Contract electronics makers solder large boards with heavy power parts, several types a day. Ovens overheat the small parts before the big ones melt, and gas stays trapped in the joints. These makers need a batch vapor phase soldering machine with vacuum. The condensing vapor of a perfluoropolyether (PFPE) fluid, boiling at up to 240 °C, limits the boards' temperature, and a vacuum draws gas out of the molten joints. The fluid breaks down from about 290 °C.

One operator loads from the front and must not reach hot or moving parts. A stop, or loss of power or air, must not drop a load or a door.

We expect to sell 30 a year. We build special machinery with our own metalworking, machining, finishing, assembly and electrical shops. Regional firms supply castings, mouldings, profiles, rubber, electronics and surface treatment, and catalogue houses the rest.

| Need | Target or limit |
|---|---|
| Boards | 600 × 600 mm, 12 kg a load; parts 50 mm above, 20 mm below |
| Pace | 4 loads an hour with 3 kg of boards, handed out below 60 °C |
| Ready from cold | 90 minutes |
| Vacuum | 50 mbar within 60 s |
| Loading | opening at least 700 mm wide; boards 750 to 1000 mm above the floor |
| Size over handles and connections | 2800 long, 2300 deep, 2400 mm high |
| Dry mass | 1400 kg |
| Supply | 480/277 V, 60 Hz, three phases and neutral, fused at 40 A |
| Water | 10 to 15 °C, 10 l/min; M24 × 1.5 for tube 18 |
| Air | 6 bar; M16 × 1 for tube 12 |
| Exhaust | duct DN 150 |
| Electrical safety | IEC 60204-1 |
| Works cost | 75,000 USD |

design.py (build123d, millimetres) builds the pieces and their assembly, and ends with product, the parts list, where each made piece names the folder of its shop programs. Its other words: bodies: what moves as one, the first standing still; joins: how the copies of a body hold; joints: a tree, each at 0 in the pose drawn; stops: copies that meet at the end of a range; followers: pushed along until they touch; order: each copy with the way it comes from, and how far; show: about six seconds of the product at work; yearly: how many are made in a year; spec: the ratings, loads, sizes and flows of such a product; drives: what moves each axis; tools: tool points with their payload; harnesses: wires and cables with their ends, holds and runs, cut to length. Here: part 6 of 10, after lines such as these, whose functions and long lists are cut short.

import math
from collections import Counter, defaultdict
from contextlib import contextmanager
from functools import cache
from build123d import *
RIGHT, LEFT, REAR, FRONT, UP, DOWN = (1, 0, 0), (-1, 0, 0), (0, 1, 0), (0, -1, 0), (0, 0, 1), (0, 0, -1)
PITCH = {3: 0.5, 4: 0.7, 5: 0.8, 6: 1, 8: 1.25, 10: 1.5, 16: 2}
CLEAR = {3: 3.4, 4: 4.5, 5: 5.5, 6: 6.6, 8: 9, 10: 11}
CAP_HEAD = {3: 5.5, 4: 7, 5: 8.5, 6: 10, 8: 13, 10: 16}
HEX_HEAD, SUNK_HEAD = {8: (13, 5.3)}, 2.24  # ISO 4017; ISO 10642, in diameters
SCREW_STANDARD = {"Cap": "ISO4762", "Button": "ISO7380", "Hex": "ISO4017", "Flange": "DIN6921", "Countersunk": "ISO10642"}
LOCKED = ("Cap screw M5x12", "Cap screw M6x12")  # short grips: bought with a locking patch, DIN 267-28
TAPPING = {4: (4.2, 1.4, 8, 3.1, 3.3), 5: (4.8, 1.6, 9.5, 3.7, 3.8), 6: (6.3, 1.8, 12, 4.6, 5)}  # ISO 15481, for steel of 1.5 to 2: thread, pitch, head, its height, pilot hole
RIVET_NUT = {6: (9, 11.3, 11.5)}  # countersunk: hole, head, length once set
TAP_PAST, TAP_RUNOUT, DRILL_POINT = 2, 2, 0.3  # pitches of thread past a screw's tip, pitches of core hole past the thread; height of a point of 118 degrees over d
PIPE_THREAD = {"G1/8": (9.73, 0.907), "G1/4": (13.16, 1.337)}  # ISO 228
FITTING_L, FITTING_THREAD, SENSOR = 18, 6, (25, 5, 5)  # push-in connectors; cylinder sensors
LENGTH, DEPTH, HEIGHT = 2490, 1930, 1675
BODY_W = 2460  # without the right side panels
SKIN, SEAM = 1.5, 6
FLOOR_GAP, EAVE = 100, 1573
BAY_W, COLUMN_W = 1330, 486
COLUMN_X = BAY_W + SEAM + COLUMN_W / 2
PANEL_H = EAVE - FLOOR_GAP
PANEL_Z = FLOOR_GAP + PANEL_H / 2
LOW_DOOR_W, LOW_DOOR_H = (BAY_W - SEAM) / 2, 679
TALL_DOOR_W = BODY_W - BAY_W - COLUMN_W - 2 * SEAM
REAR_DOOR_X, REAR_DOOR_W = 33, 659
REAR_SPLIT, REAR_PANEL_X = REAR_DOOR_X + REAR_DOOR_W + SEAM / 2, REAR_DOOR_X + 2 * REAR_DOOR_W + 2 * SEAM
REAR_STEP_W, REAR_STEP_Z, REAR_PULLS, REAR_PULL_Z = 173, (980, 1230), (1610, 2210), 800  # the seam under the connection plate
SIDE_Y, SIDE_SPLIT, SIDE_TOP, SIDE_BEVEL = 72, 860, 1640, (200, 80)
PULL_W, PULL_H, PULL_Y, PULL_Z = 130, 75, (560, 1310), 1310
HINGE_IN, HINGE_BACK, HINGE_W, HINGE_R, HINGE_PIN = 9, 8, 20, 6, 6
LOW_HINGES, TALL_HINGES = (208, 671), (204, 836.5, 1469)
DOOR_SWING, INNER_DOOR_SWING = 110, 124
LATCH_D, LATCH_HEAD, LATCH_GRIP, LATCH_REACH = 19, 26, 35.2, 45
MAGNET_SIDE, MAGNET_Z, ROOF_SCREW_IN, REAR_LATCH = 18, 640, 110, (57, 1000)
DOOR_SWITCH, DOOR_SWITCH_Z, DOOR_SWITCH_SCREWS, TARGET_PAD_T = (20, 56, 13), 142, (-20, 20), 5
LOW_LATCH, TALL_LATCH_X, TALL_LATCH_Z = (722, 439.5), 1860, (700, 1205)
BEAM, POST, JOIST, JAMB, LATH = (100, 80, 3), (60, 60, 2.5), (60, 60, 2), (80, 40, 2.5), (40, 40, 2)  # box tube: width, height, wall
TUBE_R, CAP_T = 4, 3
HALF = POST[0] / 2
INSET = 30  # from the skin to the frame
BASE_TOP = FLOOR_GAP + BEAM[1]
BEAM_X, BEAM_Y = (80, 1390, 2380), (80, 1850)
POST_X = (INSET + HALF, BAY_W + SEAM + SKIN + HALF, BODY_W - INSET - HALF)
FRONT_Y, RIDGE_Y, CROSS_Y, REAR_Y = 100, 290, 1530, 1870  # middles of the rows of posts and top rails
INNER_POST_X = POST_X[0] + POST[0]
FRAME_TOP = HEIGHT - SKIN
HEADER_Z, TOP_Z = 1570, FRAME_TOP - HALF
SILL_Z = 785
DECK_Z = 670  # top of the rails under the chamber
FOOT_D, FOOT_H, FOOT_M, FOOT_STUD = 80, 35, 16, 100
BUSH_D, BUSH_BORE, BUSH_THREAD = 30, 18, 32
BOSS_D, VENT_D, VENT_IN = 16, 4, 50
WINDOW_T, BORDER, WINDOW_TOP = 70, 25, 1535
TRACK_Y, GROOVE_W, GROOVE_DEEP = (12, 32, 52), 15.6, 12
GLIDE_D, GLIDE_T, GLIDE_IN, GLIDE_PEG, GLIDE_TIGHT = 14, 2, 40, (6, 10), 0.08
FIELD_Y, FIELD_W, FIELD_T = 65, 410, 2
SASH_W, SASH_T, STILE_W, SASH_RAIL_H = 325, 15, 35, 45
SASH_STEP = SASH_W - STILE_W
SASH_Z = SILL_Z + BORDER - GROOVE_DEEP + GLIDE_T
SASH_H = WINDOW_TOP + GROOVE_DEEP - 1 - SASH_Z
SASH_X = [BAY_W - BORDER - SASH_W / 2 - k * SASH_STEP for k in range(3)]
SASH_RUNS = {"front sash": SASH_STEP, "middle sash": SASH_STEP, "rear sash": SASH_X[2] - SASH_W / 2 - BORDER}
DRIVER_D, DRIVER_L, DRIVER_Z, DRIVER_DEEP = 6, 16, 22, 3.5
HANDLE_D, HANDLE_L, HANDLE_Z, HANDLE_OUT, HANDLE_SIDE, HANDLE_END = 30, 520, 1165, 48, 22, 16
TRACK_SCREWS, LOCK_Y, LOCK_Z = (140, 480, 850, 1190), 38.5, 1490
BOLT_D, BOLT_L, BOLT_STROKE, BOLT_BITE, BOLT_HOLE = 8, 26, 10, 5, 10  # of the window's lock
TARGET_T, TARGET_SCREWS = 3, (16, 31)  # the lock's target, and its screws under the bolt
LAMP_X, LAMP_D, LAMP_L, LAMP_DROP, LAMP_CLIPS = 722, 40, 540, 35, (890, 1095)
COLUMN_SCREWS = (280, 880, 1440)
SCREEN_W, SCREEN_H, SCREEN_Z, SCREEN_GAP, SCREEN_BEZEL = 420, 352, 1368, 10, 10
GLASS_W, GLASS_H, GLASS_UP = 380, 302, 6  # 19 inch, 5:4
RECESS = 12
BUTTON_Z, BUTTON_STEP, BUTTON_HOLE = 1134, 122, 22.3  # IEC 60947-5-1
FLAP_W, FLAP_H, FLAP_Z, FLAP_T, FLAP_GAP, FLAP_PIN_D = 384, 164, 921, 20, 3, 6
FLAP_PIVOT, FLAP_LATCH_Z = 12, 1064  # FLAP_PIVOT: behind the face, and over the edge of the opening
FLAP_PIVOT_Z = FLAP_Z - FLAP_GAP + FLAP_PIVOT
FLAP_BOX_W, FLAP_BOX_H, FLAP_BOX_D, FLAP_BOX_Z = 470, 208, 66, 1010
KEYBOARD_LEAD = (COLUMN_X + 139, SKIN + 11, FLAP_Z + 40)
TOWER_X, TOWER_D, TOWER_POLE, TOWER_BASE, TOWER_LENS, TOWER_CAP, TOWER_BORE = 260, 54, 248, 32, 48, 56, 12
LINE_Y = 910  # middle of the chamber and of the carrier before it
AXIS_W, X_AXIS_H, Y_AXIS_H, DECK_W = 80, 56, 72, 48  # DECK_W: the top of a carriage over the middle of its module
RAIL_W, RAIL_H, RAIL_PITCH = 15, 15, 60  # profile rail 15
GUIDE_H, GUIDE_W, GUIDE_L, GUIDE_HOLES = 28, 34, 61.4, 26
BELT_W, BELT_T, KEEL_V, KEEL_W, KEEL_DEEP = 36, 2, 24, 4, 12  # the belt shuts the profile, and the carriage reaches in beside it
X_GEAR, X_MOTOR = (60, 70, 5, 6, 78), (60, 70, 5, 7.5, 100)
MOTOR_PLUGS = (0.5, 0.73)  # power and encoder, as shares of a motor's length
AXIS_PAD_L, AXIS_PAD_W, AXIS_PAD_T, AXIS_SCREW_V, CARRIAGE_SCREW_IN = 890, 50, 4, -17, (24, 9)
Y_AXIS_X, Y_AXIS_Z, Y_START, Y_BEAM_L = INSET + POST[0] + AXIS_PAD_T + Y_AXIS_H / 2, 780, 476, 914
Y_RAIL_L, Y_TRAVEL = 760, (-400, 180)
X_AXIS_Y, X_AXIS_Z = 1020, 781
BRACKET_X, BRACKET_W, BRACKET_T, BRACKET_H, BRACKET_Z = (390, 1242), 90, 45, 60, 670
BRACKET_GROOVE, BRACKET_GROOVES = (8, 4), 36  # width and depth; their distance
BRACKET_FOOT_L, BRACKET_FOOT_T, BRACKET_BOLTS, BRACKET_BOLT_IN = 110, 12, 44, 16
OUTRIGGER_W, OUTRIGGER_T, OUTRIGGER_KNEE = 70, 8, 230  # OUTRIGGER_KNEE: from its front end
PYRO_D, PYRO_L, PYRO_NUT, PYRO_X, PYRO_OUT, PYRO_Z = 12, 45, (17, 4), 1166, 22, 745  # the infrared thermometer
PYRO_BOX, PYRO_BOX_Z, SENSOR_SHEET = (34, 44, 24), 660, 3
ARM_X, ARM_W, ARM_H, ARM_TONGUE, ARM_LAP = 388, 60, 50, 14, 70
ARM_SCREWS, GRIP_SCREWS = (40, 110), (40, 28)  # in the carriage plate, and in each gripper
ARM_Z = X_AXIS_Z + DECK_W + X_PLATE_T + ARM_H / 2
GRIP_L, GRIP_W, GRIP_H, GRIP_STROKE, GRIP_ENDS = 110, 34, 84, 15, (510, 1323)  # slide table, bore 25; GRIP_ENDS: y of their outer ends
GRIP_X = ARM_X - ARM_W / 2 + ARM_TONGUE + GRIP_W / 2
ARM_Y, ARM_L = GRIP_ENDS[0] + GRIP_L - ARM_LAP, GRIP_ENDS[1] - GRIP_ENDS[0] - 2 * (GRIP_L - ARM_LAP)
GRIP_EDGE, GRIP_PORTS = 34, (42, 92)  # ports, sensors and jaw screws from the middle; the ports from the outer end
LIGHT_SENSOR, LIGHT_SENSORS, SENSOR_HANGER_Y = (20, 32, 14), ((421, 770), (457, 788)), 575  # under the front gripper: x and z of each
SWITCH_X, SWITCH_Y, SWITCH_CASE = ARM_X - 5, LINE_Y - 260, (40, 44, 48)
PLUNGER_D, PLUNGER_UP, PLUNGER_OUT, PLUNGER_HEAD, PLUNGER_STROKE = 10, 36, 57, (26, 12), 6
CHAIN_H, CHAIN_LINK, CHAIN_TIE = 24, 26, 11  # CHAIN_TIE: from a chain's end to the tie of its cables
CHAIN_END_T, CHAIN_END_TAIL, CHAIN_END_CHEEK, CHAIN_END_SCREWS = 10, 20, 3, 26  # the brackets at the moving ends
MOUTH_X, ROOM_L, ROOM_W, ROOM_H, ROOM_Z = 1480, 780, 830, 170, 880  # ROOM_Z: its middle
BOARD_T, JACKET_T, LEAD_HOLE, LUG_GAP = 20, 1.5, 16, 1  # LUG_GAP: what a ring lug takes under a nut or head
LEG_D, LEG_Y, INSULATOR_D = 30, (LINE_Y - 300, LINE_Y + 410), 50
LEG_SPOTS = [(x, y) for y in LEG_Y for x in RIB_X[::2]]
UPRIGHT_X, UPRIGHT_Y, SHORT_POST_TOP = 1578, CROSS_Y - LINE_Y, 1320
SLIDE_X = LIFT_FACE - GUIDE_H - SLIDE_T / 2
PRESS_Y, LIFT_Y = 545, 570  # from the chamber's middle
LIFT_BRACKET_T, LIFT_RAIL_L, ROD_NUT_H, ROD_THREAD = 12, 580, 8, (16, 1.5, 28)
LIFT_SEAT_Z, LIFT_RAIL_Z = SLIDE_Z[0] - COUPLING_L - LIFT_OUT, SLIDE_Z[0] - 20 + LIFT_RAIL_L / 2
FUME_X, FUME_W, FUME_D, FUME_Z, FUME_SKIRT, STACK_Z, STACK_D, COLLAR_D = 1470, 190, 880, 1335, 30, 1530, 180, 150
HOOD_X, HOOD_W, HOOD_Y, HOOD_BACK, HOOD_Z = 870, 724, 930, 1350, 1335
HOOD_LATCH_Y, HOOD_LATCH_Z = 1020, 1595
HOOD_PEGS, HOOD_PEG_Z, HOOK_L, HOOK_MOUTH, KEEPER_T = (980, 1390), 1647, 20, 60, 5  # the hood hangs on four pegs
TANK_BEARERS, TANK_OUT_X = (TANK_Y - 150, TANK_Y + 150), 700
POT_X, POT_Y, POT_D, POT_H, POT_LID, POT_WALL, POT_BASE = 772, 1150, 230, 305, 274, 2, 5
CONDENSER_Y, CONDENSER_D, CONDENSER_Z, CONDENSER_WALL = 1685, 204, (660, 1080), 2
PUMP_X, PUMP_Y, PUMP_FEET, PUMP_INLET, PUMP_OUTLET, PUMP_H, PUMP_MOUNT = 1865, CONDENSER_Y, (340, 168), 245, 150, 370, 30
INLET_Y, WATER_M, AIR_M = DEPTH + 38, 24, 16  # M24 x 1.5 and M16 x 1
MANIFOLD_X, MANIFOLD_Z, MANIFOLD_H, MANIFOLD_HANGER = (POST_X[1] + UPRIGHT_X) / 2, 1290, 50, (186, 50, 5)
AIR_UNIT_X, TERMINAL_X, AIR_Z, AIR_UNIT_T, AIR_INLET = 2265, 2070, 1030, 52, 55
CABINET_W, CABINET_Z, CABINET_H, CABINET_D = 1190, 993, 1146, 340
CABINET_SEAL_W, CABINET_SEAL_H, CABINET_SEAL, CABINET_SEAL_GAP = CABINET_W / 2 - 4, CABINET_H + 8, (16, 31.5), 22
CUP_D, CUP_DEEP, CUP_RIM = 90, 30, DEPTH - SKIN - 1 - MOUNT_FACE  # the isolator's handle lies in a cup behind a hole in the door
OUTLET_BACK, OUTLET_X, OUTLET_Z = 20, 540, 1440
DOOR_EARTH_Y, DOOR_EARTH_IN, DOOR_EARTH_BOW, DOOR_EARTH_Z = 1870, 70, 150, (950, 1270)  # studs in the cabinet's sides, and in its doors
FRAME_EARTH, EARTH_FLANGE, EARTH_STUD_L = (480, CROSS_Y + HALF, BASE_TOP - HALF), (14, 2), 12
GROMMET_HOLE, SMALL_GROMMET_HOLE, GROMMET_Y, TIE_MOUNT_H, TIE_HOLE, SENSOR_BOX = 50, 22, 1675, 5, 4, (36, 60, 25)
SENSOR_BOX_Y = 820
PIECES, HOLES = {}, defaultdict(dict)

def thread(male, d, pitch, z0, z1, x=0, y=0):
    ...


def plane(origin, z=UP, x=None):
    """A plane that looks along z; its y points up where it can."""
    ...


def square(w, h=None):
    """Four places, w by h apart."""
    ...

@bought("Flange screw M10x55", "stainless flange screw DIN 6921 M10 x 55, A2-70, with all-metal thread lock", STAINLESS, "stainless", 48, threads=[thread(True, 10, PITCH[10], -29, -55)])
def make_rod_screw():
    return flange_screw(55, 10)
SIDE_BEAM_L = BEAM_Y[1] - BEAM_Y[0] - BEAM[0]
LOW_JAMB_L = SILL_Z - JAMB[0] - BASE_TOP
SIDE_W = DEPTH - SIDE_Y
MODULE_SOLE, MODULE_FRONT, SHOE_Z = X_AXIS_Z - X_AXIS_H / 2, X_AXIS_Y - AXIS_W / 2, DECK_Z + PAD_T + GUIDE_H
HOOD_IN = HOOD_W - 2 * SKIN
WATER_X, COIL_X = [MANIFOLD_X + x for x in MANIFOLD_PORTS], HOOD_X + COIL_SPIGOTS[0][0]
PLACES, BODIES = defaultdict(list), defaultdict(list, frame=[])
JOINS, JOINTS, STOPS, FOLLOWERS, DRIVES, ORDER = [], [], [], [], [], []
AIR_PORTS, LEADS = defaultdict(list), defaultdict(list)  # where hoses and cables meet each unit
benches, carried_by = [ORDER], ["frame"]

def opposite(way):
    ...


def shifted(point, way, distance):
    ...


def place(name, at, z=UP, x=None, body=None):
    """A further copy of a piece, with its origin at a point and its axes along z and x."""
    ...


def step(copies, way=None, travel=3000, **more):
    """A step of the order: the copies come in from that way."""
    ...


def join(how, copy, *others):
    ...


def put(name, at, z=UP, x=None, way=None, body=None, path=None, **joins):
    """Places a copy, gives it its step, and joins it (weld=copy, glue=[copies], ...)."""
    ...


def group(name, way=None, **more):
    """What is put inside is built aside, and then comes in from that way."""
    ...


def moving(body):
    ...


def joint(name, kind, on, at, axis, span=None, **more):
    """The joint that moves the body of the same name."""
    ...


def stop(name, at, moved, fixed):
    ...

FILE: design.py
def hole(copy, at, along, d, depth, kind="clear", pitch=0, rim=0):
    """Notes a hole, given in the machine's coordinates, in those of its piece. kind: clear, counterbore, countersink (rim across), ream or tap."""
    name, _, number = copy.rpartition("-")
    own = Plane(PLACES[name][int(number) - 1])
    start = own.to_local_coords(Vector(at))
    way = own.to_local_coords(Vector(at) + Vector(along)) - start
    start, way = (tuple(round(v, 4) + 0 for v in vector) for vector in (start, way))
    key = (tuple(round(v, 1) + 0 for v in shifted(start, way, depth / 2)), d)
    pitch = pitch or (PITCH[d] if kind == "tap" else 0)
    if key not in HOLES[name] and kind == "tap" and "bought" in PIECES[name]:
        PIECES[name]["threads"] = [*PIECES[name].get("threads", []), {"male": False, "d": d, "pitch": pitch, "from": start, "to": shifted(start, way, depth)}]
    HOLES[name].setdefault(key, {"at": start, "along": way, "d": d, "depth": depth, "kind": kind, "pitch": pitch, "rim": rim})


def screws(d, length, seats, way, grip, through, into, sink=0, head="Cap", spare=None, room=5, singly=False, then=None):
    """Screws that point along way. seats: where they enter the tapped copy;
    grip: from there back to the head; sink: depth of the counterbore or access hole over the head.
    Their way in: room beyond their own length, then further moves; singly: one step each."""
    name, wide = f"{head} screw M{d}x{length}", CAP_HEAD[d]
    if head == "Tapping":
        major, pitch, wide, _, pilot = TAPPING[d]
        name = f"Tapping screw {major}x{length}"
        PIECES.setdefault(name, {"bought": f"self-drilling tapping screw ISO 15481 ST{major} x {length}", "material": "case-hardened steel", "finish": "zinc steel",
                                 "threads": [thread(True, major, -pitch, 0, major - length)]})
    else:
        PIECES.setdefault(name, {"bought": f"{SCREW_STANDARD[head]} M{d}x{length}" + " with thread lock" * (name in LOCKED)})
    back, copies = opposite(way), []
    for k, seat in enumerate(seats):
        top = shifted(seat, back, grip)
        copies.append(place(name, top, back))
        for n, passed in enumerate([through] if isinstance(through, str) else through):
            hole(passed, top, way, CLEAR[d], grip, **({"kind": "countersink", "rim": SUNK_HEAD * d} if head == "Countersunk" else {}))
            if sink and n == 0:
                hole(passed, shifted(top, back, sink), way, wide + (1 if d > 4 else 0.5), sink, "counterbore")
        if head == "Tapping":
            hole(into, seat, way, pilot, length - grip)
        elif into:
            hole(into if isinstance(into, str) else into[k], seat, way, d, length - grip + (TAP_PAST * PITCH[d] if spare is None else spare), "tap")
    for some in [[copy] for copy in copies] if singly else [copies]:
        if then:
            step(some, path=[shifted((0, 0, 0), back, length + sink + room), *then])
        else:
            step(some, back, length + sink + room)


def rivet_nuts(d, seats, way, tube):
    """Sets them in the wall of a tube, for screws that point along way. Returns the seats."""
    for seat in seats:
        hole(tube, seat, way, RIVET_NUT[d][0], BEAM[2], "countersink", rim=RIVET_NUT[d][1])
    nuts = [place(f"Rivet nut M{d}", seat, opposite(way)) for seat in seats]
    step(nuts, opposite(way), 2 * RIVET_NUT[d][2])
    for nut in nuts:
        join("stake", nut, tube)
    return seats


def socket(copy, by, at, out, **more):
    """An end of a harness."""
    return {"on": copy, "by": by, "at": tuple(at), "out": tuple(out), **more}


def fit_earth_stud(sheet, at, out, lead, *then):
    """A weld stud with its nut, and the lug between them, which points along lead. then: further moves of their way in."""
    way = [shifted((0, 0, 0), out, 2 * EARTH_STUD_L), *then]
    stud = put("Earth stud", at, out, path=way, weld=sheet)
    put("Earth nut", shifted(at, out, EARTH_FLANGE[1] + LUG_GAP), out, path=way)
    LEADS["door earths"].append(socket(stud, "ring M6", shifted(at, out, EARTH_FLANGE[1]), lead, row=out))


def fit_air_port(owner, at, out, port="G1/8"):
    hole(owner, at, opposite(out), PIPE_THREAD[port][0], FITTING_THREAD + 1, "tap", PIPE_THREAD[port][1])
    fitting = place("Air fitting" if port == "G1/4" else "Small air fitting", at, out)
    step([fitting], out, FITTING_L)
    AIR_PORTS[owner].append(socket(fitting, "fitting", shifted(at, out, FITTING_L), out))


def fit_piston_sensor(cylinder, at, out, along):
    """at: on the cylinder's face, over its slot."""
    sensor = place("Piston sensor", at, opposite(out), along)
    step([sensor], out, FITTING_L)
    join("clamp", sensor, cylinder)
    LEADS[cylinder].append(socket(sensor, "lead", at, out))


def fit_grommet(wall, at, inward):
    hole(wall, at, inward, SMALL_GROMMET_HOLE, JACKET_T)
    put("Small grommet", at, inward, way=opposite(inward), snap=wall)
    LEADS["inlets"].append(at)


# ---------------- Frame

RIGHT_FACE, REAR_FACE = BODY_W - INSET, DEPTH - INSET
LEFT_BOSSES = [*[(y, z) for y in (FRONT_Y, REAR_Y) for z in (240, 900, 1490)], (1000, 140), (1000, Y_AXIS_Z)]
RIGHT_BOSSES = [(y, z) for z in (240, 780, 940, 1490) for y in (FRONT_Y, CROSS_Y, REAR_Y)]
REAR_BOSSES = [(x, z) for pair in ((260, 260), (1100, 900), (1280, 1030), (1510, 1510)) for x, z in zip((POST_X[1] + 18, POST_X[2]), pair)]
CABINET_RAILS = (CABINET_Z - CABINET_H / 2 + 50, 1115)
SUPPORT_RAIL_Y = X_AXIS_Y + sum(Y_TRAVEL) / 2


def fit_frame():
    """Returns the members that carry something."""
    f = {}
    z, y0, low = BASE_TOP - BEAM[1] / 2, BEAM_Y[0] + BEAM[0] / 2, BASE_TOP - HALF
    left_x, right_x = BEAM_X[0] + BEAM[0] / 2, BEAM_X[1] + BEAM[0] / 2
    f["front"] = front = put("Long beam", (INSET, BEAM_Y[0], z), RIGHT)
    f["sides"] = sides = [put("Side beam", (BEAM_X[0], y0, z), REAR, way=UP, weld=front), put("Side beam", (BEAM_X[1], y0 + SIDE_BEAM_L, z), FRONT, way=UP, weld=front),
                          put("Side beam", (BEAM_X[2], y0, z), REAR, way=UP, weld=front)]
    rear = put("Long beam", (INSET, BEAM_Y[1], z), RIGHT, way=REAR, weld=sides)
    for beam, y in zip((front, rear), BEAM_Y):
        for foot_x in BEAM_X:
            hole(beam, (foot_x, y, FLOOR_GAP), UP, BUSH_D, BEAM[2])
            put("Foot bush", (foot_x, y, FLOOR_GAP), way=DOWN, weld=beam)
    f["cross"] = cross = put("Left cross beam", (left_x, CROSS_Y, low), RIGHT, way=UP, weld=sides[:2])
    put("Earth stud", FRAME_EARTH, REAR, path=[[0, 20, 0], [0, 0, 500]], weld=cross)
    f["tank"] = [put("Tank bearer", (left_x, y, low), RIGHT, way=UP, weld=sides[:2]) for y in TANK_BEARERS]
    f["filter"] = [put("Filter bearer", (POT_X + x, TANK_BEARERS[1] + HALF, low), REAR, way=UP, weld=[cross, f["tank"][1]]) for x in (-60, 60)]
    under = [put("Right cross beam", (right_x, y, low), RIGHT, way=UP, weld=sides[1:]) for y in (RIDGE_Y, CROSS_Y)]
    f["pump"] = [put("Pump bearer", (right_x, PUMP_Y + k * PUMP_FEET[1] / 2, low), RIGHT, way=UP, weld=sides[1:]) for k in (-1, 1)]

    corner = [put("Front post", (x, FRONT_Y, BASE_TOP), way=UP, weld=front) for x in POST_X[::2]]
    f["column"] = [put("Column post", (x, FRONT_Y, BASE_TOP), x=turn, way=UP, weld=front) for x, turn in ((POST_X[1], RIGHT), (2 * COLUMN_X - POST_X[1], LEFT))]
    inner = [put("Post", (x, CROSS_Y, BASE_TOP), way=UP, weld=beam) for x, beam in zip((INNER_POST_X, *POST_X[1:]), sides)]
    f["rear"] = back = [put(name, (x, REAR_Y, BASE_TOP), way=UP, weld=rear) for name, x in zip(("Left hinge post", "Right hinge post", "Post"), POST_X)]
    f["uprights"] = [put(name, (UPRIGHT_X, y, BASE_TOP), way=UP, weld=beam) for name, y, beam in zip(("Bulkhead post", "Short post"), (RIDGE_Y, CROSS_Y), under)]
    put("Post cap", (UPRIGHT_X, CROSS_Y, SHORT_POST_TOP), way=UP, weld=f["uprights"][1])
    f["axis"] = put("Axis rail", (POST_X[0], FRONT_Y + HALF, Y_AXIS_Z), REAR, way=LEFT, weld=[corner[0], inner[0], back[0]])
    f["axis pad"] = put("Axis pad", (INSET + POST[0], Y_START + Y_BEAM_L / 2, Y_AXIS_Z), RIGHT, way=RIGHT, weld=f["axis"])
    deck = [put("Deck rail", (x, FRONT_Y + HALF, DECK_Z - HALF), REAR, way=UP, weld=ends) for x, ends in ((POST_X[1], [f["column"][0], inner[1]]), (POST_X[2], [corner[1], inner[2]]))]
    f["deck"] = deck[0]
    f["chamber"] = [put("Chamber bearer", (POST_X[1] + HALF, y, DECK_Z - HALF), RIGHT, way=UP, weld=deck) for y in LEG_Y]
    for k, (x, y) in enumerate(LEG_SPOTS):
        put("Chamber seat", (x, y, DECK_Z), x=(x - MOUTH_X, y - LINE_Y, 0), way=UP, weld=f["chamber"][k // 2])
    f["pad"] = put("Rail pad", (POST_X[1], SUPPORT_RAIL_Y, DECK_Z), x=REAR, way=UP, weld=deck[0])
    f["cabinet"] = [put("Cabinet rail", (INNER_POST_X + HALF, CROSS_Y, z), RIGHT, way=UP, weld=inner[:2]) for z in CABINET_RAILS]
    f["condenser"] = put("Condenser rail", (UPRIGHT_X + HALF, CROSS_Y, sum(CONDENSER_Z) / 2), RIGHT, way=UP, weld=[f["uprights"][1], inner[2]])
    f["lift pads"] = [put("Lift pad", (UPRIGHT_X - HALF, y, LIFT_RAIL_Z), LEFT, UP, way, weld=post) for y, way, post in zip((RIDGE_Y, CROSS_Y), (FRONT, REAR), f["uprights"])]
    f["lift"] = [put("Lift bracket", (SLIDE_X, LINE_Y - LIFT_Y, LIFT_SEAT_Z + LIFT_BRACKET_T), DOWN, way=FRONT, weld=f["uprights"][0]),
                 put("Lift bracket", (SLIDE_X, LINE_Y + LIFT_Y, LIFT_SEAT_Z), way=REAR, weld=f["uprights"][1])]

    f["manifold"] = put("Manifold hanger", (MANIFOLD_X, CROSS_Y + HALF, MANIFOLD_Z), REAR, way=UP, weld=[inner[1], f["uprights"][1]])
    f["header"] = put("Header", (INSET, FRONT_Y, HEADER_Z), RIGHT, way=UP, weld=corner + f["column"])
    f["top"] = top = [put(name, (INSET, y, TOP_Z), RIGHT, way=UP, weld=posts)
                      for name, y, posts in (("Ridge rail", RIDGE_Y, f["uprights"][:1]), ("Top rail", CROSS_Y, inner), ("Top rail", REAR_Y, back))]
    ties = [put("Long tie", (x, RIDGE_Y + HALF, TOP_Z), REAR, way=UP, weld=top[:2]) for x in POST_X]
    for x in POST_X:
        put("Short tie", (x, CROSS_Y + HALF, TOP_Z), REAR, way=UP, weld=top[1:])
        put("Rafter", (x, FRONT_Y + HALF, HEADER_Z), (0, RIDGE_Y - FRONT_Y - POST[0], TOP_Z - HEADER_Z), way=UP, weld=[f["header"], top[0]])
    lath_z, hood_side = FRAME_TOP - LATH[1] / 2, HOOD_W / 2 - SKIN - LATH[0] / 2
    f["hood"] = [put("Hood rail", (HOOD_X + k * hood_side, RIDGE_Y + HALF, lath_z), REAR, (k, 0, 0), way=UP, weld=top[:2]) for k in (-1, 1)]
    f["pegs"], f["keepers"] = [], []
    for s, rail in zip((-1, 1), f["hood"]):
        f["pegs"].append([put("Panel boss", (HOOD_X + s * HOOD_IN / 2, y, HOOD_PEG_Z), (s, 0, 0), way=UP, weld=rail) for y in HOOD_PEGS])
        f["keepers"].append(put("Latch keeper", (HOOD_X + s * HOOD_W / 2, HOOD_LATCH_Y - KEEPER_T * (s < 0), HOOD_LATCH_Z), (0, -s, 0), way=UP, weld=rail))
    f["stack"] = [put("Stack rail", (POST_X[1] + HALF, LINE_Y + k * (STACK_D + LATH[0]) / 2, lath_z), RIGHT, (0, k, 0), way=UP, weld=ties[1:]) for k in (-1, 1)]

    jamb_y = INSET + JAMB[1] / 2
    f["jambs"] = [put(name, (x, jamb_y, BASE_TOP), way=FRONT, weld=front)
                  for name, x in (("Low jamb", JAMB[0] / 2), ("Low jamb", BAY_W - JAMB[0] / 2), ("Tall jamb", BODY_W - JAMB[0] / 2))]
    join("weld", f["jambs"][0], corner[0])
    join("weld", f["jambs"][2], corner[1])
    f["mullion"] = put("Mullion", (BAY_W / 2, INSET, BASE_TOP + LOW_JAMB_L / 2), REAR, way=FRONT, weld=front)
    f["sill"] = put("Sill", (CAP_T, jamb_y, SILL_Z - JAMB[0] / 2), RIGHT, UP, way=FRONT, weld=[*f["jambs"][:2], f["mullion"], corner[0]])
    for x, way in ((CAP_T, LEFT), (BAY_W - CAP_T, RIGHT)):
        put("Jamb cap", (x, jamb_y, SILL_Z - JAMB[0] / 2), way, UP, FRONT, weld=f["sill"])
    put("Jamb cap", (BODY_W - JAMB[0] / 2, jamb_y, EAVE - CAP_T), way=UP, weld=f["jambs"][2])
    f["left bosses"] = [put("Panel boss", (INSET, y, z), LEFT, way=LEFT, weld=on) for (y, z), on in zip(LEFT_BOSSES, [corner[0]] * 3 + [back[0]] * 3 + [sides[0], f["axis"]])]
    f["right bosses"] = [put("Long panel boss", (RIGHT_FACE, y, z), RIGHT, way=RIGHT, weld=on) for (y, z), on in zip(RIGHT_BOSSES, [corner[1], inner[2], back[2]] * 4)]
    f["rear bosses"] = [put("Panel boss", (x, REAR_FACE, z), REAR, way=REAR, weld=on) for (x, z), on in zip(REAR_BOSSES, back[1:] * 4)]

    for name in list(PLACES):
        if name.split()[-1].lower() in ("beam", "bearer", "post", "rail", "header", "tie", "rafter", "jamb", "sill"):  # each closed tube has a vent hole
            own = Plane(PLACES[name][0])
            hole(f"{name}-1", own.from_local_coords((0, -BEAM[1], VENT_IN)), own.y_dir, VENT_D, BEAM[1])

    for k, (x, y) in enumerate((x, y) for y in BEAM_Y for x in BEAM_X):
        with group(f"foot {k + 1}", DOWN):
            step([place("Foot stud", (x, y, FOOT_H)), place("Foot base", (x, y, FOOT_H))])
            put("Foot nut", (x, y, FLOOR_GAP - 8), way=UP)
    return f


# ---------------- Window, column and skin


def fit_sash(k, name):
    """Returns its stiles, its rails and its pin."""
    x, y, middle = SASH_X[k], TRACK_Y[k], SASH_Z + SASH_H / 2
    low, high, side = SASH_Z + SASH_RAIL_H, SASH_Z + SASH_H - SASH_RAIL_H, SASH_W / 2 - STILE_W
    with moving(name), group(name, FRONT if k < 2 else None):
        bottom = put("Bottom sash rail", (x, y, low), FRONT, LEFT)
        stiles = [put("Sash stile", (x - side, y, middle), FRONT, LEFT, way=UP), put("Sash stile" if k else "Handle stile", (x + side, y, middle), FRONT, way=UP)]
        screws(5, 50, [(x + s * (SASH_W / 2 - 8), y, low) for s in (-1, 1)], UP, SASH_RAIL_H - 6, bottom, stiles, 6)
        with group(f"{name} pane", UP):
            pane, channel = put("Pane", (x, y, middle), FRONT), place("Glazing channel", (x, y, middle), FRONT)
            step([channel], in_place="wound")  # a strip, laid round the pane's edge and butted
            join("glue", channel, pane, bottom)
        top = put("Driven sash rail" if k else "Top sash rail", (x, y, high), FRONT, way=UP)
        screws(5, 50, [(x + s * (SASH_W / 2 - 8), y, high) for s in (-1, 1)], DOWN, SASH_RAIL_H - 6, top, stiles, 6)
        for glide_x in (x - SASH_W / 2 + GLIDE_IN, x + SASH_W / 2 - GLIDE_IN):
            hole(bottom, (glide_x, y, SASH_Z), UP, GLIDE_PEG[0], GLIDE_PEG[1] + 1, "ream")
            put("Glider", (glide_x, y, SASH_Z - GLIDE_T), way=DOWN, press=bottom)
        face, stile_x, pin = y - SASH_T / 2, x + SASH_STEP / 2, None
        if k:
            hole(top, (stile_x, face, high + DRIVER_Z), REAR, DRIVER_D, DRIVER_L / 2, "ream")
            pin = put("Driver pin", (stile_x, face + DRIVER_L / 2, high + DRIVER_Z), FRONT, way=FRONT, press=top)
        else:
            bar_x, bar_y = stile_x - HANDLE_SIDE, face - HANDLE_OUT
            with group("handle", FRONT):
                bar = put("Handle bar", (bar_x, bar_y, HANDLE_Z - HANDLE_L / 2))
                ends = {-1: put("Lower handle bracket", (bar_x, bar_y, HANDLE_Z - HANDLE_L / 2 - HANDLE_END), way=DOWN), 1: put("Upper handle bracket", (bar_x, bar_y, HANDLE_Z + HANDLE_L / 2), way=UP)}
                for s, end in ends.items():
                    screws(6, 20, [(bar_x, bar_y, HANDLE_Z + s * HANDLE_L / 2)], (0, 0, -s), HANDLE_END - 7, end, bar, 7)
            for s, end in ends.items():
                screws(6, 20, [(stile_x, face, HANDLE_Z + s * (HANDLE_L + HANDLE_END) / 2)], FRONT, SASH_T - 7, stiles[1], end, 7)
            keeper = (stile_x, y + SASH_T / 2, LOCK_Z)
            target = put("Guard target", shifted(keeper, DOWN, 14), REAR, way=REAR)
            screws(4, 8, [shifted(keeper, DOWN, z) for z in TARGET_SCREWS], FRONT, TARGET_T, target, stiles[1], head="Countersunk")
            hole(target, keeper, REAR, BOLT_HOLE, BOLT_BITE)
            hole(stiles[1], keeper, FRONT, BOLT_HOLE, BOLT_BITE + 1, "counterbore")
    return {"stiles": stiles, "bottom": bottom, "top": top, "pin": pin}


def fit_window(f):
    sill, names = SILL_Z + BORDER, list(SASH_RUNS)
    with group("window", FRONT):
        bottom = put("Bottom track", (BORDER, 0, sill), RIGHT)
        stops = [None]
        for x, y in zip(SASH_X[1:], TRACK_Y[1:]):
            stops.append(put("Sash stop", (x + SASH_W / 2 + 15, y, sill - GROOVE_DEEP), way=UP))
            screws(4, 12, [(x + SASH_W / 2 + 15 + s, y, sill - GROOVE_DEEP) for s in (-7, 7)], DOWN, 5.5, stops[-1], bottom, 4.5, spare=BORDER - GROOVE_DEEP)
        field = put("Blank field", (BORDER + FIELD_W / 2, FIELD_Y + FIELD_T / 2, (sill + WINDOW_TOP) / 2), FRONT, way=UP, glue=bottom)
        with group("sashes", UP):
            sashes = [fit_sash(k, names[k]) for k in (2, 1, 0)][::-1]
        top = put("Top track", (BAY_W - BORDER, 0, WINDOW_TOP), LEFT, REAR, way=UP, glue=field)
        jambs = []
        for name, x, way in (("Left window jamb", BORDER, LEFT), ("Right window jamb", BAY_W - BORDER, RIGHT)):
            jambs.append(put(name, (x + way[0] * BORDER / 2, WINDOW_T / 2, SILL_Z), way=way))
            screws(5, 16, [(x, y, z) for z in (SILL_Z + 6.5, EAVE - 13) for y in (9, WINDOW_T - 9)], opposite(way), 5, jambs[-1], [bottom, bottom, top, top], BORDER - 5)
        tip = (SASH_X[0] + SASH_STEP / 2, TRACK_Y[0] + SASH_T / 2 - BOLT_BITE, LOCK_Z)
        lock, bolt = place("Guard lock", (BAY_W - BORDER, LOCK_Y, LOCK_Z), LEFT), place("Lock bolt", tip, REAR, body="window bolt")
        step([lock, bolt], REAR)
        hole(lock, tip, REAR, BOLT_D + 0.1, BOLT_L + BOLT_STROKE)
        screws(4, 16, [(BAY_W - BORDER, LOCK_Y, LOCK_Z + s) for s in (-20, 20)], RIGHT, 11, lock, jambs[1], 37)
    screws(6, 12, [(x, WINDOW_T - 10, SILL_Z) for x in TRACK_SCREWS], UP, JAMB[2], f["sill"], bottom, JAMB[0] - JAMB[2], spare=1.5)
    screws(6, 12, [(x, WINDOW_T, EAVE - 13) for x in TRACK_SCREWS], FRONT, JOIST[2], f["header"], top, JOIST[0] - JOIST[2])
    joint("window bolt", "slide", "frame", tip, REAR, (0, BOLT_STROKE))
    DRIVES.append({"joint": "window bolt", "by": [lock, bolt], "rated": 8, "peak": 15, "speed": 100, "brake": False})
    for k, on in ((2, "frame"), (1, names[2]), (0, names[1])):  # telescopic: each sash runs past the next, then takes it along by its pin
        name, sash, span = names[k], sashes[k], (0, SASH_RUNS[names[k]])
        joint(name, "slide", on, (SASH_X[k], TRACK_Y[k], SASH_Z), LEFT, span, after={"window bolt": BOLT_STROKE})
        for end, pair in zip(span, [(sash["bottom"], stops[k]), (sash["stiles"][0], jambs[0])] if on == "frame" else [(sash["top"], sashes[k + 1]["pin"])] * 2):
            stop(name, end, *pair)


def fit_lamp(f):
    z = HEADER_Z - HALF - LAMP_DROP
    clips = [put("Lamp clip", (x, FRONT_Y, z), RIGHT, way=FRONT) for x in LAMP_CLIPS]
    for clip, x in zip(clips, LAMP_CLIPS):
        screws(4, 19, [(x + s, FRONT_Y, HEADER_Z - HALF) for s in (-18, 18)], UP, 8, clip, f["header"], 52, "Tapping", room=100)
    put("Lamp", (LAMP_X, FRONT_Y, z), RIGHT, path=[[-420, 0, 0], [0, -1000, 0]], clamp=clips)


def fit_latch(name, leaf, at, out, cam_way):
    """A quarter-turn latch in the copy leaf, whose face looks along out."""
    inward, on = opposite(out), carried_by[-1]
    hole(leaf, at, inward, LATCH_D + 0.2, SKIN)
    housing, insert = place("Latch housing", at, out, cam_way), place("Latch insert", at, out, cam_way, name)
    step([housing, insert], out)
    put("Latch nut", shifted(at, inward, SKIN), inward, way=inward)
    cam = put("Latch cam", shifted(at, inward, LATCH_GRIP + 4), out, cam_way, inward, name)
    screws(4, 8, [shifted(at, inward, LATCH_GRIP + 2.5)], out, 1.5, cam, insert)
    BODIES[name].append(BODIES[on].pop())
    joint(name, "hinge", on, at, out, (0, 90), holds_by=[insert, housing])


def fit_door(name, edge, width, height, hinges, out, toward, jamb, jamb_t, latches=(), interlock=None, swing=DOOR_SWING):
    """edge: x of the hinged edge; toward: the way from there to the door's middle; interlock: the member that carries its switch."""
    body, face = name.lower(), 0 if out == FRONT else DEPTH
    x, y = edge + toward[0] * HINGE_IN, face - out[1] * HINGE_BACK
    axis = tuple(Vector(toward).cross(Vector(out)))
    latch_names = [f"{body} latch {k + 1}" for k in range(len(latches))]
    if interlock:
        member, switch_x, switch_z = interlock
        switch = put("Door switch", (switch_x, INSET, switch_z), out, way=out)
        screws(3, 12, [(switch_x, INSET, switch_z + s) for s in DOOR_SWITCH_SCREWS], opposite(out), 8, switch, member, DOOR_SWITCH[2] - 8)
    joint(body, "hinge", "frame", (x, y, hinges[0]), axis, (0, swing), holds_by="hand", **({"after": dict.fromkeys(latch_names, 90)} if latches else {}))
    with moving(body), group(body, path=[[-19 * toward[0] if latches else 1, 0, 0], [0, out[1] * 500, 0]]):
        leaf, blocks = put(name, (edge + toward[0] * width / 2, face, FLOOR_GAP + height / 2), out, opposite(toward)), []
        for z in hinges:
            blocks.append(place("Hinge block", (x, y, z), opposite(axis), toward, "frame"))
            wing = place("Hinge leaf", (x, y, z), opposite(axis), toward)
            step([blocks[-1], wing], opposite(out))
            join("weld", wing, leaf)
        if interlock:
            pad, seat = put("Target pad", (switch_x, SKIN, switch_z), REAR, way=REAR, weld=leaf), (switch_x, SKIN + TARGET_PAD_T, switch_z)
            screws(3, 6, [shifted(seat, UP, z) for z in DOOR_SWITCH_SCREWS], FRONT, 2, put("Door target", seat, REAR, way=REAR), pad, 6, spare=1)
        if out == REAR:
            fit_earth_stud(leaf, (REAR_SPLIT - toward[0] * (CABINET_W / 2 - DOOR_EARTH_IN), DEPTH - SKIN, DOOR_EARTH_Z[1]), FRONT, DOWN, (0, -100, 0))
            put("Cabinet seal", (REAR_SPLIT - toward[0] * (CABINET_SEAL_GAP + CABINET_SEAL_W) / 2, DEPTH - SKIN, CABINET_Z), FRONT, way=FRONT, glue=leaf)
        for latch, (latch_x, z) in zip(latch_names, latches):
            fit_latch(latch, leaf, (latch_x, face, z), out, toward)
    screws(5, 12, [(x, face - out[1] * INSET, z) for z in hinges], out, JAMB[2], jamb, blocks, jamb_t - JAMB[2])


def fit_column(f):
    pivot_y, side = FLAP_PIVOT, FLAP_W / 2
    box = put("Flap box", (COLUMN_X, FRONT_Y - HALF, FLAP_BOX_Z), REAR, way=FRONT)
    fit_grommet(box, (KEYBOARD_LEAD[0], FRONT_Y - HALF - SKIN, KEYBOARD_LEAD[2]), REAR)
    for post, x in zip(f["column"], (POST_X[1], 2 * COLUMN_X - POST_X[1])):
        screws(6, 16, [(x, FRONT_Y - HALF, FLAP_BOX_Z)], REAR, SKIN, box, post, head="Tapping")
    with group("column", FRONT):
        column = put("Column", (COLUMN_X, 0, PANEL_Z), FRONT)
        recess = put("Screen recess", (COLUMN_X, SKIN + RECESS, SCREEN_Z), REAR, way=REAR, weld=column)
        put("Flap strike", (COLUMN_X, SKIN, FLAP_Z + FLAP_H + 2 * FLAP_GAP), way=REAR, weld=column)
        for s in (-1, 1):
            tab = put("Flap stop", (COLUMN_X + s * (side - 20), SKIN, FLAP_Z + FLAP_H + 2 * FLAP_GAP), way=REAR, weld=column)
        bearings = {s: put("Flap bearing", (COLUMN_X + s * (side + 6.5), SKIN, FLAP_PIVOT_Z), REAR, (s, 0, 0), way=REAR, weld=column) for s in (-1, 1)}
        joint("flap", "hinge", "frame", (COLUMN_X, pivot_y, FLAP_PIVOT_Z), RIGHT, (0, 90), after={"flap latch": 90}, holds_by="hand")
        with moving("flap"):
            flap = put("Flap", (COLUMN_X, 0, FLAP_Z + FLAP_H / 2), FRONT, way=FRONT)
        for s, bearing in bearings.items():
            start = (COLUMN_X + s * (side + 12.5), pivot_y, FLAP_PIVOT_Z)
            hole(bearing, start, (-s, 0, 0), FLAP_PIN_D, 12, "ream")
            hole(flap, shifted(start, (-s, 0, 0), 12.5), (-s, 0, 0), FLAP_PIN_D + 0.3, SKIN)
            put("Flap pin", start, (-s, 0, 0), path=[[s * 22, 0, 0], [0, 300, 0]], press=bearing)
        with moving("flap"):
            put("Keyboard", (COLUMN_X, SKIN, FLAP_Z + 68), REAR, way=REAR, glue=flap)
            fit_latch("flap latch", flap, (COLUMN_X, 0, FLAP_LATCH_Z), FRONT, UP)
        stop("flap", 0, flap, tab)
        stop("flap", 90, flap, column)
        seat = RECESS
        case = put("Screen case", (COLUMN_X, seat, SCREEN_Z), FRONT, way=FRONT)
        put("Screen glass", (COLUMN_X, seat - SCREEN_BEZEL + 3, SCREEN_Z + GLASS_UP), FRONT, way=FRONT, glue=case)
        screws(4, 8, [(COLUMN_X + x, seat, SCREEN_Z + z) for x, z in square(SCREEN_W - 120, SCREEN_H - 18)], FRONT, SKIN, recess, case, spare=1)
        for k, name in enumerate(("Stop button", "Start button", "Reset button")):
            put(name, (COLUMN_X + (k - 1) * BUTTON_STEP, 0, BUTTON_Z), FRONT, way=FRONT)
            put("Contact block", (COLUMN_X + (k - 1) * BUTTON_STEP, SKIN, BUTTON_Z), REAR, way=REAR)
    for post, s in zip(f["column"], (-1, 1)):
        screws(6, 16, [(COLUMN_X + s * (COLUMN_W / 2 - SKIN), FRONT_Y, z) for z in COLUMN_SCREWS], (-s, 0, 0), SKIN, column, post, head="Tapping", then=[[0, 100, 0], [s * 1500, 0, 0]])


def fit_skin(f):
    for name, x0, x1, end, way in (("Left roof", 0, BAY_W, 0, LEFT), ("Right roof", BAY_W + SEAM, BODY_W, BODY_W - SKIN, RIGHT)):
        seats = [seat for rail, y in zip(f["top"], (RIDGE_Y, CROSS_Y, REAR_Y))
                 for seat in rivet_nuts(6, [(x, y, FRAME_TOP) for x in (x0 + ROOF_SCREW_IN, (x0 + x1) / 2, x1 - ROOF_SCREW_IN)], DOWN, rail)]
        with group(name.lower(), UP):
            sheet = put(name, (x0, 0, HEIGHT))
            put("Gable", (end, 0, HEIGHT), RIGHT, way=way, weld=sheet)
        screws(6, 16, seats, DOWN, SKIN, sheet, [], head="Button")
    hole("Right roof-1", (FUME_X + FUME_W / 2, LINE_Y, HEIGHT), DOWN, COLLAR_D + 4, SKIN)
    hole("Left roof-1", (TOWER_X, RIDGE_Y, HEIGHT), DOWN, TOWER_BORE, SKIN)
    hole(f["top"][0], (TOWER_X, RIDGE_Y, FRAME_TOP), DOWN, TOWER_BORE, POST[1])
    put("Tower grommet", (TOWER_X, RIDGE_Y, FRAME_TOP - POST[1]), path=[[0, 0, -30], [-1000, 0, 0]], snap=f["top"][0])
    lamps = HEIGHT + TOWER_POLE + TOWER_BASE
    pole = put("Tower pole", (TOWER_X, RIDGE_Y, HEIGHT), way=UP)
    for k, name in enumerate(("Green lamp", "Amber lamp", "Red lamp", "Sounder")):
        put(name, (TOWER_X, RIDGE_Y, lamps + k * TOWER_LENS), way=UP)
    screws(4, 19, [(TOWER_X + x, RIDGE_Y + y, FRAME_TOP) for x, y in square(28)], DOWN, 4 + SKIN, [pole, "Left roof-1"], f["top"][0], head="Tapping")

    at = (BAY_W / 2 - MAGNET_SIDE, INSET, MAGNET_Z)
    screws(5, 12, [at], REAR, 7, put("Door magnet", at, FRONT, way=FRONT), f["mullion"], INSET - SKIN - 7)
    fit_door("Left door", 0, LOW_DOOR_W, LOW_DOOR_H, LOW_HINGES, FRONT, RIGHT, f["jambs"][0], JAMB[1], (), (f["front"], BAY_W - LOW_LATCH[0], DOOR_SWITCH_Z))  # it swings by hand, and the magnet keeps it shut
    fit_door("Middle door", BAY_W, LOW_DOOR_W, LOW_DOOR_H, LOW_HINGES, FRONT, LEFT, f["jambs"][1], JAMB[1], [LOW_LATCH], (f["front"], LOW_LATCH[0], DOOR_SWITCH_Z))
    fit_column(f)
    fit_door("Tall door", BODY_W, TALL_DOOR_W, PANEL_H, TALL_HINGES, FRONT, LEFT, f["jambs"][2], JAMB[1], [(TALL_LATCH_X, z) for z in TALL_LATCH_Z], (f["front"], TALL_LATCH_X, DOOR_SWITCH_Z))

def fit_panels(f):
    fit_door("Outer rear door", REAR_DOOR_X, REAR_DOOR_W, PANEL_H, TALL_HINGES, REAR, RIGHT, f["rear"][0], POST[1], [(REAR_SPLIT - REAR_LATCH[0], REAR_LATCH[1])])
    hole("Outer rear door-1", (PANEL["Q0"][1], DEPTH, PANEL["Q0"][2]), FRONT, CUP_D, SKIN)
    put("Cabinet outlet", (OUTLET_X, DEPTH, OUTLET_Z), REAR, way=REAR, body="outer rear door", snap="Outer rear door-1")
    fit_door("Inner rear door", REAR_PANEL_X - SEAM, REAR_DOOR_W, PANEL_H, TALL_HINGES, REAR, LEFT, f["rear"][1], POST[1], [(REAR_SPLIT + REAR_LATCH[0], REAR_LATCH[1])], swing=INNER_DOOR_SWING)
    with group("left panel", LEFT):
        panel = put("Left panel", (0, SIDE_Y + SIDE_W / 2, PANEL_Z), LEFT)
        for y in PULL_Y:
            put("Recessed pull", (0, y, PULL_Z), LEFT, way=LEFT, snap=panel)
    screws(6, 10, [(SKIN, y, z) for y, z in LEFT_BOSSES], RIGHT, SKIN, panel, f["left bosses"], head="Button")
    for name, z, rows in (("Lower right panel", FLOOR_GAP, slice(0, 6)), ("Upper right panel", SIDE_SPLIT + SEAM / 2, slice(6, 12))):
        panel = put(name, (LENGTH, SIDE_Y, z), RIGHT, way=RIGHT)
        screws(6, 10, [(LENGTH - SKIN, y, z) for y, z in RIGHT_BOSSES[rows]], LEFT, SKIN, panel, f["right bosses"][rows], head="Button")
    panel = put("Connection plate", (BODY_W, DEPTH, 0), REAR, way=REAR)
    for x, z, d in (*[(x, MANIFOLD_Z, WATER_M) for x in WATER_X], (AIR_UNIT_X + AIR_INLET, AIR_Z, AIR_M)):
        hole(panel, (x, DEPTH, z), FRONT, d + 2, SKIN)
    screws(6, 10, [(x, DEPTH - SKIN, z) for x, z in REAR_BOSSES[4:]], FRONT, SKIN, panel, f["rear bosses"][4:], head="Button")
    step([place("Union nut", (x, INLET_Y, MANIFOLD_Z), REAR) for x in WATER_X], REAR)
    with group("rear panel", REAR):
        panel = put("Rear panel", (BODY_W, DEPTH, 0), REAR)
        for x in REAR_PULLS:
            put("Recessed pull", (x, DEPTH, REAR_PULL_Z), REAR, way=REAR, snap=panel)
    screws(6, 10, [(x, DEPTH - SKIN, z) for x, z in REAR_BOSSES[:4]], FRONT, SKIN, panel, f["rear bosses"][:4], head="Button")


# ---------------- Handling


def rail_screws(rail, into, middle, along, out, length, then=None):
    count = int((length - 20) // RAIL_PITCH) + 1
    screws(4, 16, [shifted(middle, along, (k - (count - 1) / 2) * RAIL_PITCH) for k in range(count)], opposite(out), RAIL_H - 5.3, rail, into, 5.3, then=then)


def block_screws(carriage, guide, top, along, out, thick, room=5):
    """Through a plate of that thickness into the four holes on a guide block's top."""
    face = plane(top, out, along)
    screws(4, 12, [tuple(face.from_local_coords(p)) for p in square(GUIDE_HOLES)], opposite(out), 7.5, carriage, guide, thick - 7.5, spare=0.5, room=room)


def chain_end_seats(at, along, out):
    """Where the two screws enter a chain's end bracket. along: from the chain's end toward its bend."""
    return [tuple(plane(at, out, along).from_local_coords((CHAIN_LINK / 2, s * CHAIN_END_SCREWS / 2, CHAIN_END_T))) for s in (-1, 1)]


def fit_belt_axis(axis, origin, u, w, high, length, home, span, head, gear, motor, rated, peak):
    """The bought axis, with its carriage so far along. Returns the module and the carriage."""
    own, slide, drive_u = plane(origin, w, u), f"{axis.lower()} axis", length + head[0] / 2
    v, out = tuple(own.y_dir), opposite(u) if motor is X_MOTOR else w

    def at(*point):
        return tuple(own.from_local_coords(point))

    module, carriage = place(f"{axis} module", origin, w, u), place(f"{axis} carriage", at(home, 0, 0), w, u, slide)
    servo = place(f"{axis} motor", at(drive_u, head[1] + gear[-1], 0), opposite(v), w if motor is X_MOTOR else u)
    plug = [place("X head plug", at(drive_u, -AXIS_W / 2, 0), v)] if motor is X_MOTOR else []
    step([module, carriage, place(f"{axis} belt", at(length / 2, 0, high / 2 - BELT_T), w, u), place(f"{axis} gearbox", at(drive_u, head[1], 0), opposite(v), u), servo, *plug])
    LEADS[servo] = [socket(servo, by, shifted(at(drive_u, head[1] + gear[-1] + share * motor[-1], 0), out, 0.625 * motor[0]), out) for by, share in zip(("M12 power 4", "M12 8"), MOTOR_PLUGS)]
    for end in span:
        stop(slide, end, carriage, module)
    DRIVES.append({"joint": slide, "by": [module, carriage], "rated": rated, "peak": peak, "speed": 300, "brake": False})
    return module, carriage


def carriage_screws(held, carriage, top, along, out, length, thick, screw_l):
    """Through a plate of that thickness into the four threads of an axis's carriage."""
    seats = [tuple(plane(top, out, along).from_local_coords(spot)) for spot in square(length - 2 * CARRIAGE_SCREW_IN[0], AXIS_W - 2 * CARRIAGE_SCREW_IN[1])]
    screws(6, screw_l, seats, opposite(out), thick - 6.5, held, carriage, 6.5, spare=0.5)


def fit_bracket(x, shoe):
    """Block, foot and outrigger before a plate under the X module. Returns the outrigger."""
    sole, toe = BRACKET_Z - BRACKET_FOOT_T, MODULE_FRONT - BRACKET_FOOT_L
    with group(f"bracket {BRACKET_X.index(x) + 1}", path=[[0, -400, 0], [800 - x, 0, 0], [0, 0, 450], [0, -2000, 0]]):
        upright = put("Bracket block", (x, MODULE_FRONT, BRACKET_Z + BRACKET_H / 2), FRONT)
        foot, outrigger = put("Bracket foot", (x, toe + BRACKET_FOOT_L / 2, sole), way=DOWN), put("Outrigger", (x, toe, sole), way=DOWN)
        bolts = (x - BRACKET_BOLTS / 2, x + BRACKET_BOLTS / 2)
        screws(6, 40, [(at, MODULE_FRONT - BRACKET_T / 2, BRACKET_Z) for at in bolts], UP, OUTRIGGER_T + BRACKET_FOOT_T, [outrigger, foot], upright)
        screws(6, 20, [(at, toe + BRACKET_BOLT_IN, sole) for at in bolts], DOWN, BRACKET_FOOT_T, foot, outrigger)
        if x > PYRO_X:
            fit_thermometer(upright)
    screws(6, 40, [(x + s * BRACKET_GROOVES / 2, MODULE_FRONT, SHOE_Z + 12) for s in (-1, 1)], REAR, 28, upright, shoe, BRACKET_T - 28)
    return outrigger


def fit_thermometer(upright):
    seat, box_at = (PYRO_X, MODULE_FRONT - PYRO_OUT, PYRO_Z), (PYRO_X, MODULE_FRONT, PYRO_BOX_Z)
    bracket = put("Thermometer bracket", (PYRO_X, MODULE_FRONT, PYRO_Z), way=REAR)
    screws(4, 12, [(BRACKET_X[1] - x, MODULE_FRONT, BRACKET_Z + 18) for x in (9, 35)], FRONT, SENSOR_SHEET, bracket, upright)
    hole(bracket, seat, DOWN, PYRO_D + 0.5, SENSOR_SHEET)
    head = put("Thermometer head", seat, way=UP)
    put("Thermometer nut", shifted(seat, DOWN, SENSOR_SHEET), DOWN, way=DOWN)
    box = put("Thermometer box", box_at, FRONT, way=FRONT)
    screws(4, 12, [shifted(box_at, UP, z) for z in (-12, 12)], FRONT, SENSOR_SHEET, bracket, box)
    LEADS["thermometer"] = [socket(head, "lead", shifted(seat, DOWN, PYRO_L / 2), DOWN), socket(box, "spring", shifted(box_at, FRONT, PYRO_BOX[2]), FRONT, row=RIGHT, pitch=2),
                            socket(box, "spring", (PYRO_X, MODULE_FRONT - PYRO_BOX[2] / 2, PYRO_BOX_Z - PYRO_BOX[1] / 2), DOWN, row=RIGHT, pitch=2)]


def fit_arm():
    """The arm with its grippers and sensors. Returns it, and the grippers' tables."""
    arm, left, slides = put("Arm", (ARM_X, ARM_Y, ARM_Z), REAR, RIGHT), GRIP_X - GRIP_W / 2, {}
    for name, way, y in zip(("front gripper", "rear gripper"), (FRONT, REAR), GRIP_ENDS):
        end, s = (GRIP_X, y, ARM_Z), way[1]
        cylinder, slides[name] = place("Gripper cylinder", end, way, RIGHT), place("Gripper slide", end, way, RIGHT, name)
        step([cylinder, slides[name]], RIGHT)
        screws(6, 25, [(left, y - s * (GRIP_L - ARM_LAP / 2) + a, ARM_Z + b) for a, b in square(*GRIP_SCREWS)], RIGHT, ARM_TONGUE, arm, cylinder)
        for back in GRIP_PORTS:
            fit_air_port(cylinder, (left, y - s * back, ARM_Z + s * GRIP_EDGE), LEFT)
            fit_piston_sensor(cylinder, (left, y - s * back, ARM_Z - s * GRIP_EDGE), LEFT, REAR)
        joint(name, "slide", "x axis", end, way, (0, GRIP_STROKE))
        DRIVES.append({"joint": name, "by": [cylinder, slides[name]], "rated": 225, "peak": 295, "speed": 50, "brake": False})
    under = ARM_Z - GRIP_H / 2
    with group("arm sensors", DOWN):
        hanger = put("Sensor hanger", (GRIP_X, SENSOR_HANGER_Y, under))
        for (x, z), s in zip(LIGHT_SENSORS, (-1, 1)):
            middle = (x, SENSOR_HANGER_Y - LIGHT_SENSOR[2] / 2, z)
            sensor = put("Light sensor", shifted(middle, REAR, s * LIGHT_SENSOR[2] / 2), (0, -s, 0), way=FRONT)
            screws(3, 12, [(x, SENSOR_HANGER_Y, z + up) for up in (-9, 9)], FRONT, SENSOR_SHEET, hanger, sensor, spare=5)
            LEADS["arm sensors"].append(socket(sensor, "lead", shifted(middle, DOWN, LIGHT_SENSOR[1] / 2), DOWN))
    screws(4, 12, [(GRIP_X + 7, SENSOR_HANGER_Y + y, under) for y in (15, 28)], UP, SENSOR_SHEET, hanger, "Gripper cylinder-1")
    seat = (ARM_X - ARM_W / 2, SENSOR_BOX_Y, ARM_Z)
    screws(4, 12, [shifted(seat, REAR, y) for y in (-18, 18)], RIGHT, 4, put("Sensor box", seat, LEFT, UP, LEFT), arm, SENSOR_BOX[2] - 4)
    seat = (SWITCH_X, SWITCH_Y, ARM_Z + ARM_H / 2)
    switch, plunger = place("Carrier switch", seat), place("Switch plunger", shifted(seat, UP, PLUNGER_UP), RIGHT, body="switch plunger")
    step([switch, plunger], UP)
    joint("switch plunger", "slide", "x axis", shifted(seat, UP, PLUNGER_UP), RIGHT, (-PLUNGER_STROKE, 0))
    FOLLOWERS.append({"joint": "switch plunger", "between": [plunger, "Striker-1"], "toward": 1})
    screws(5, 50, [shifted(seat, RIGHT, s) for s in (-12, 12)], UP, 41, arm, switch, ARM_H - 41)
    return arm, slides
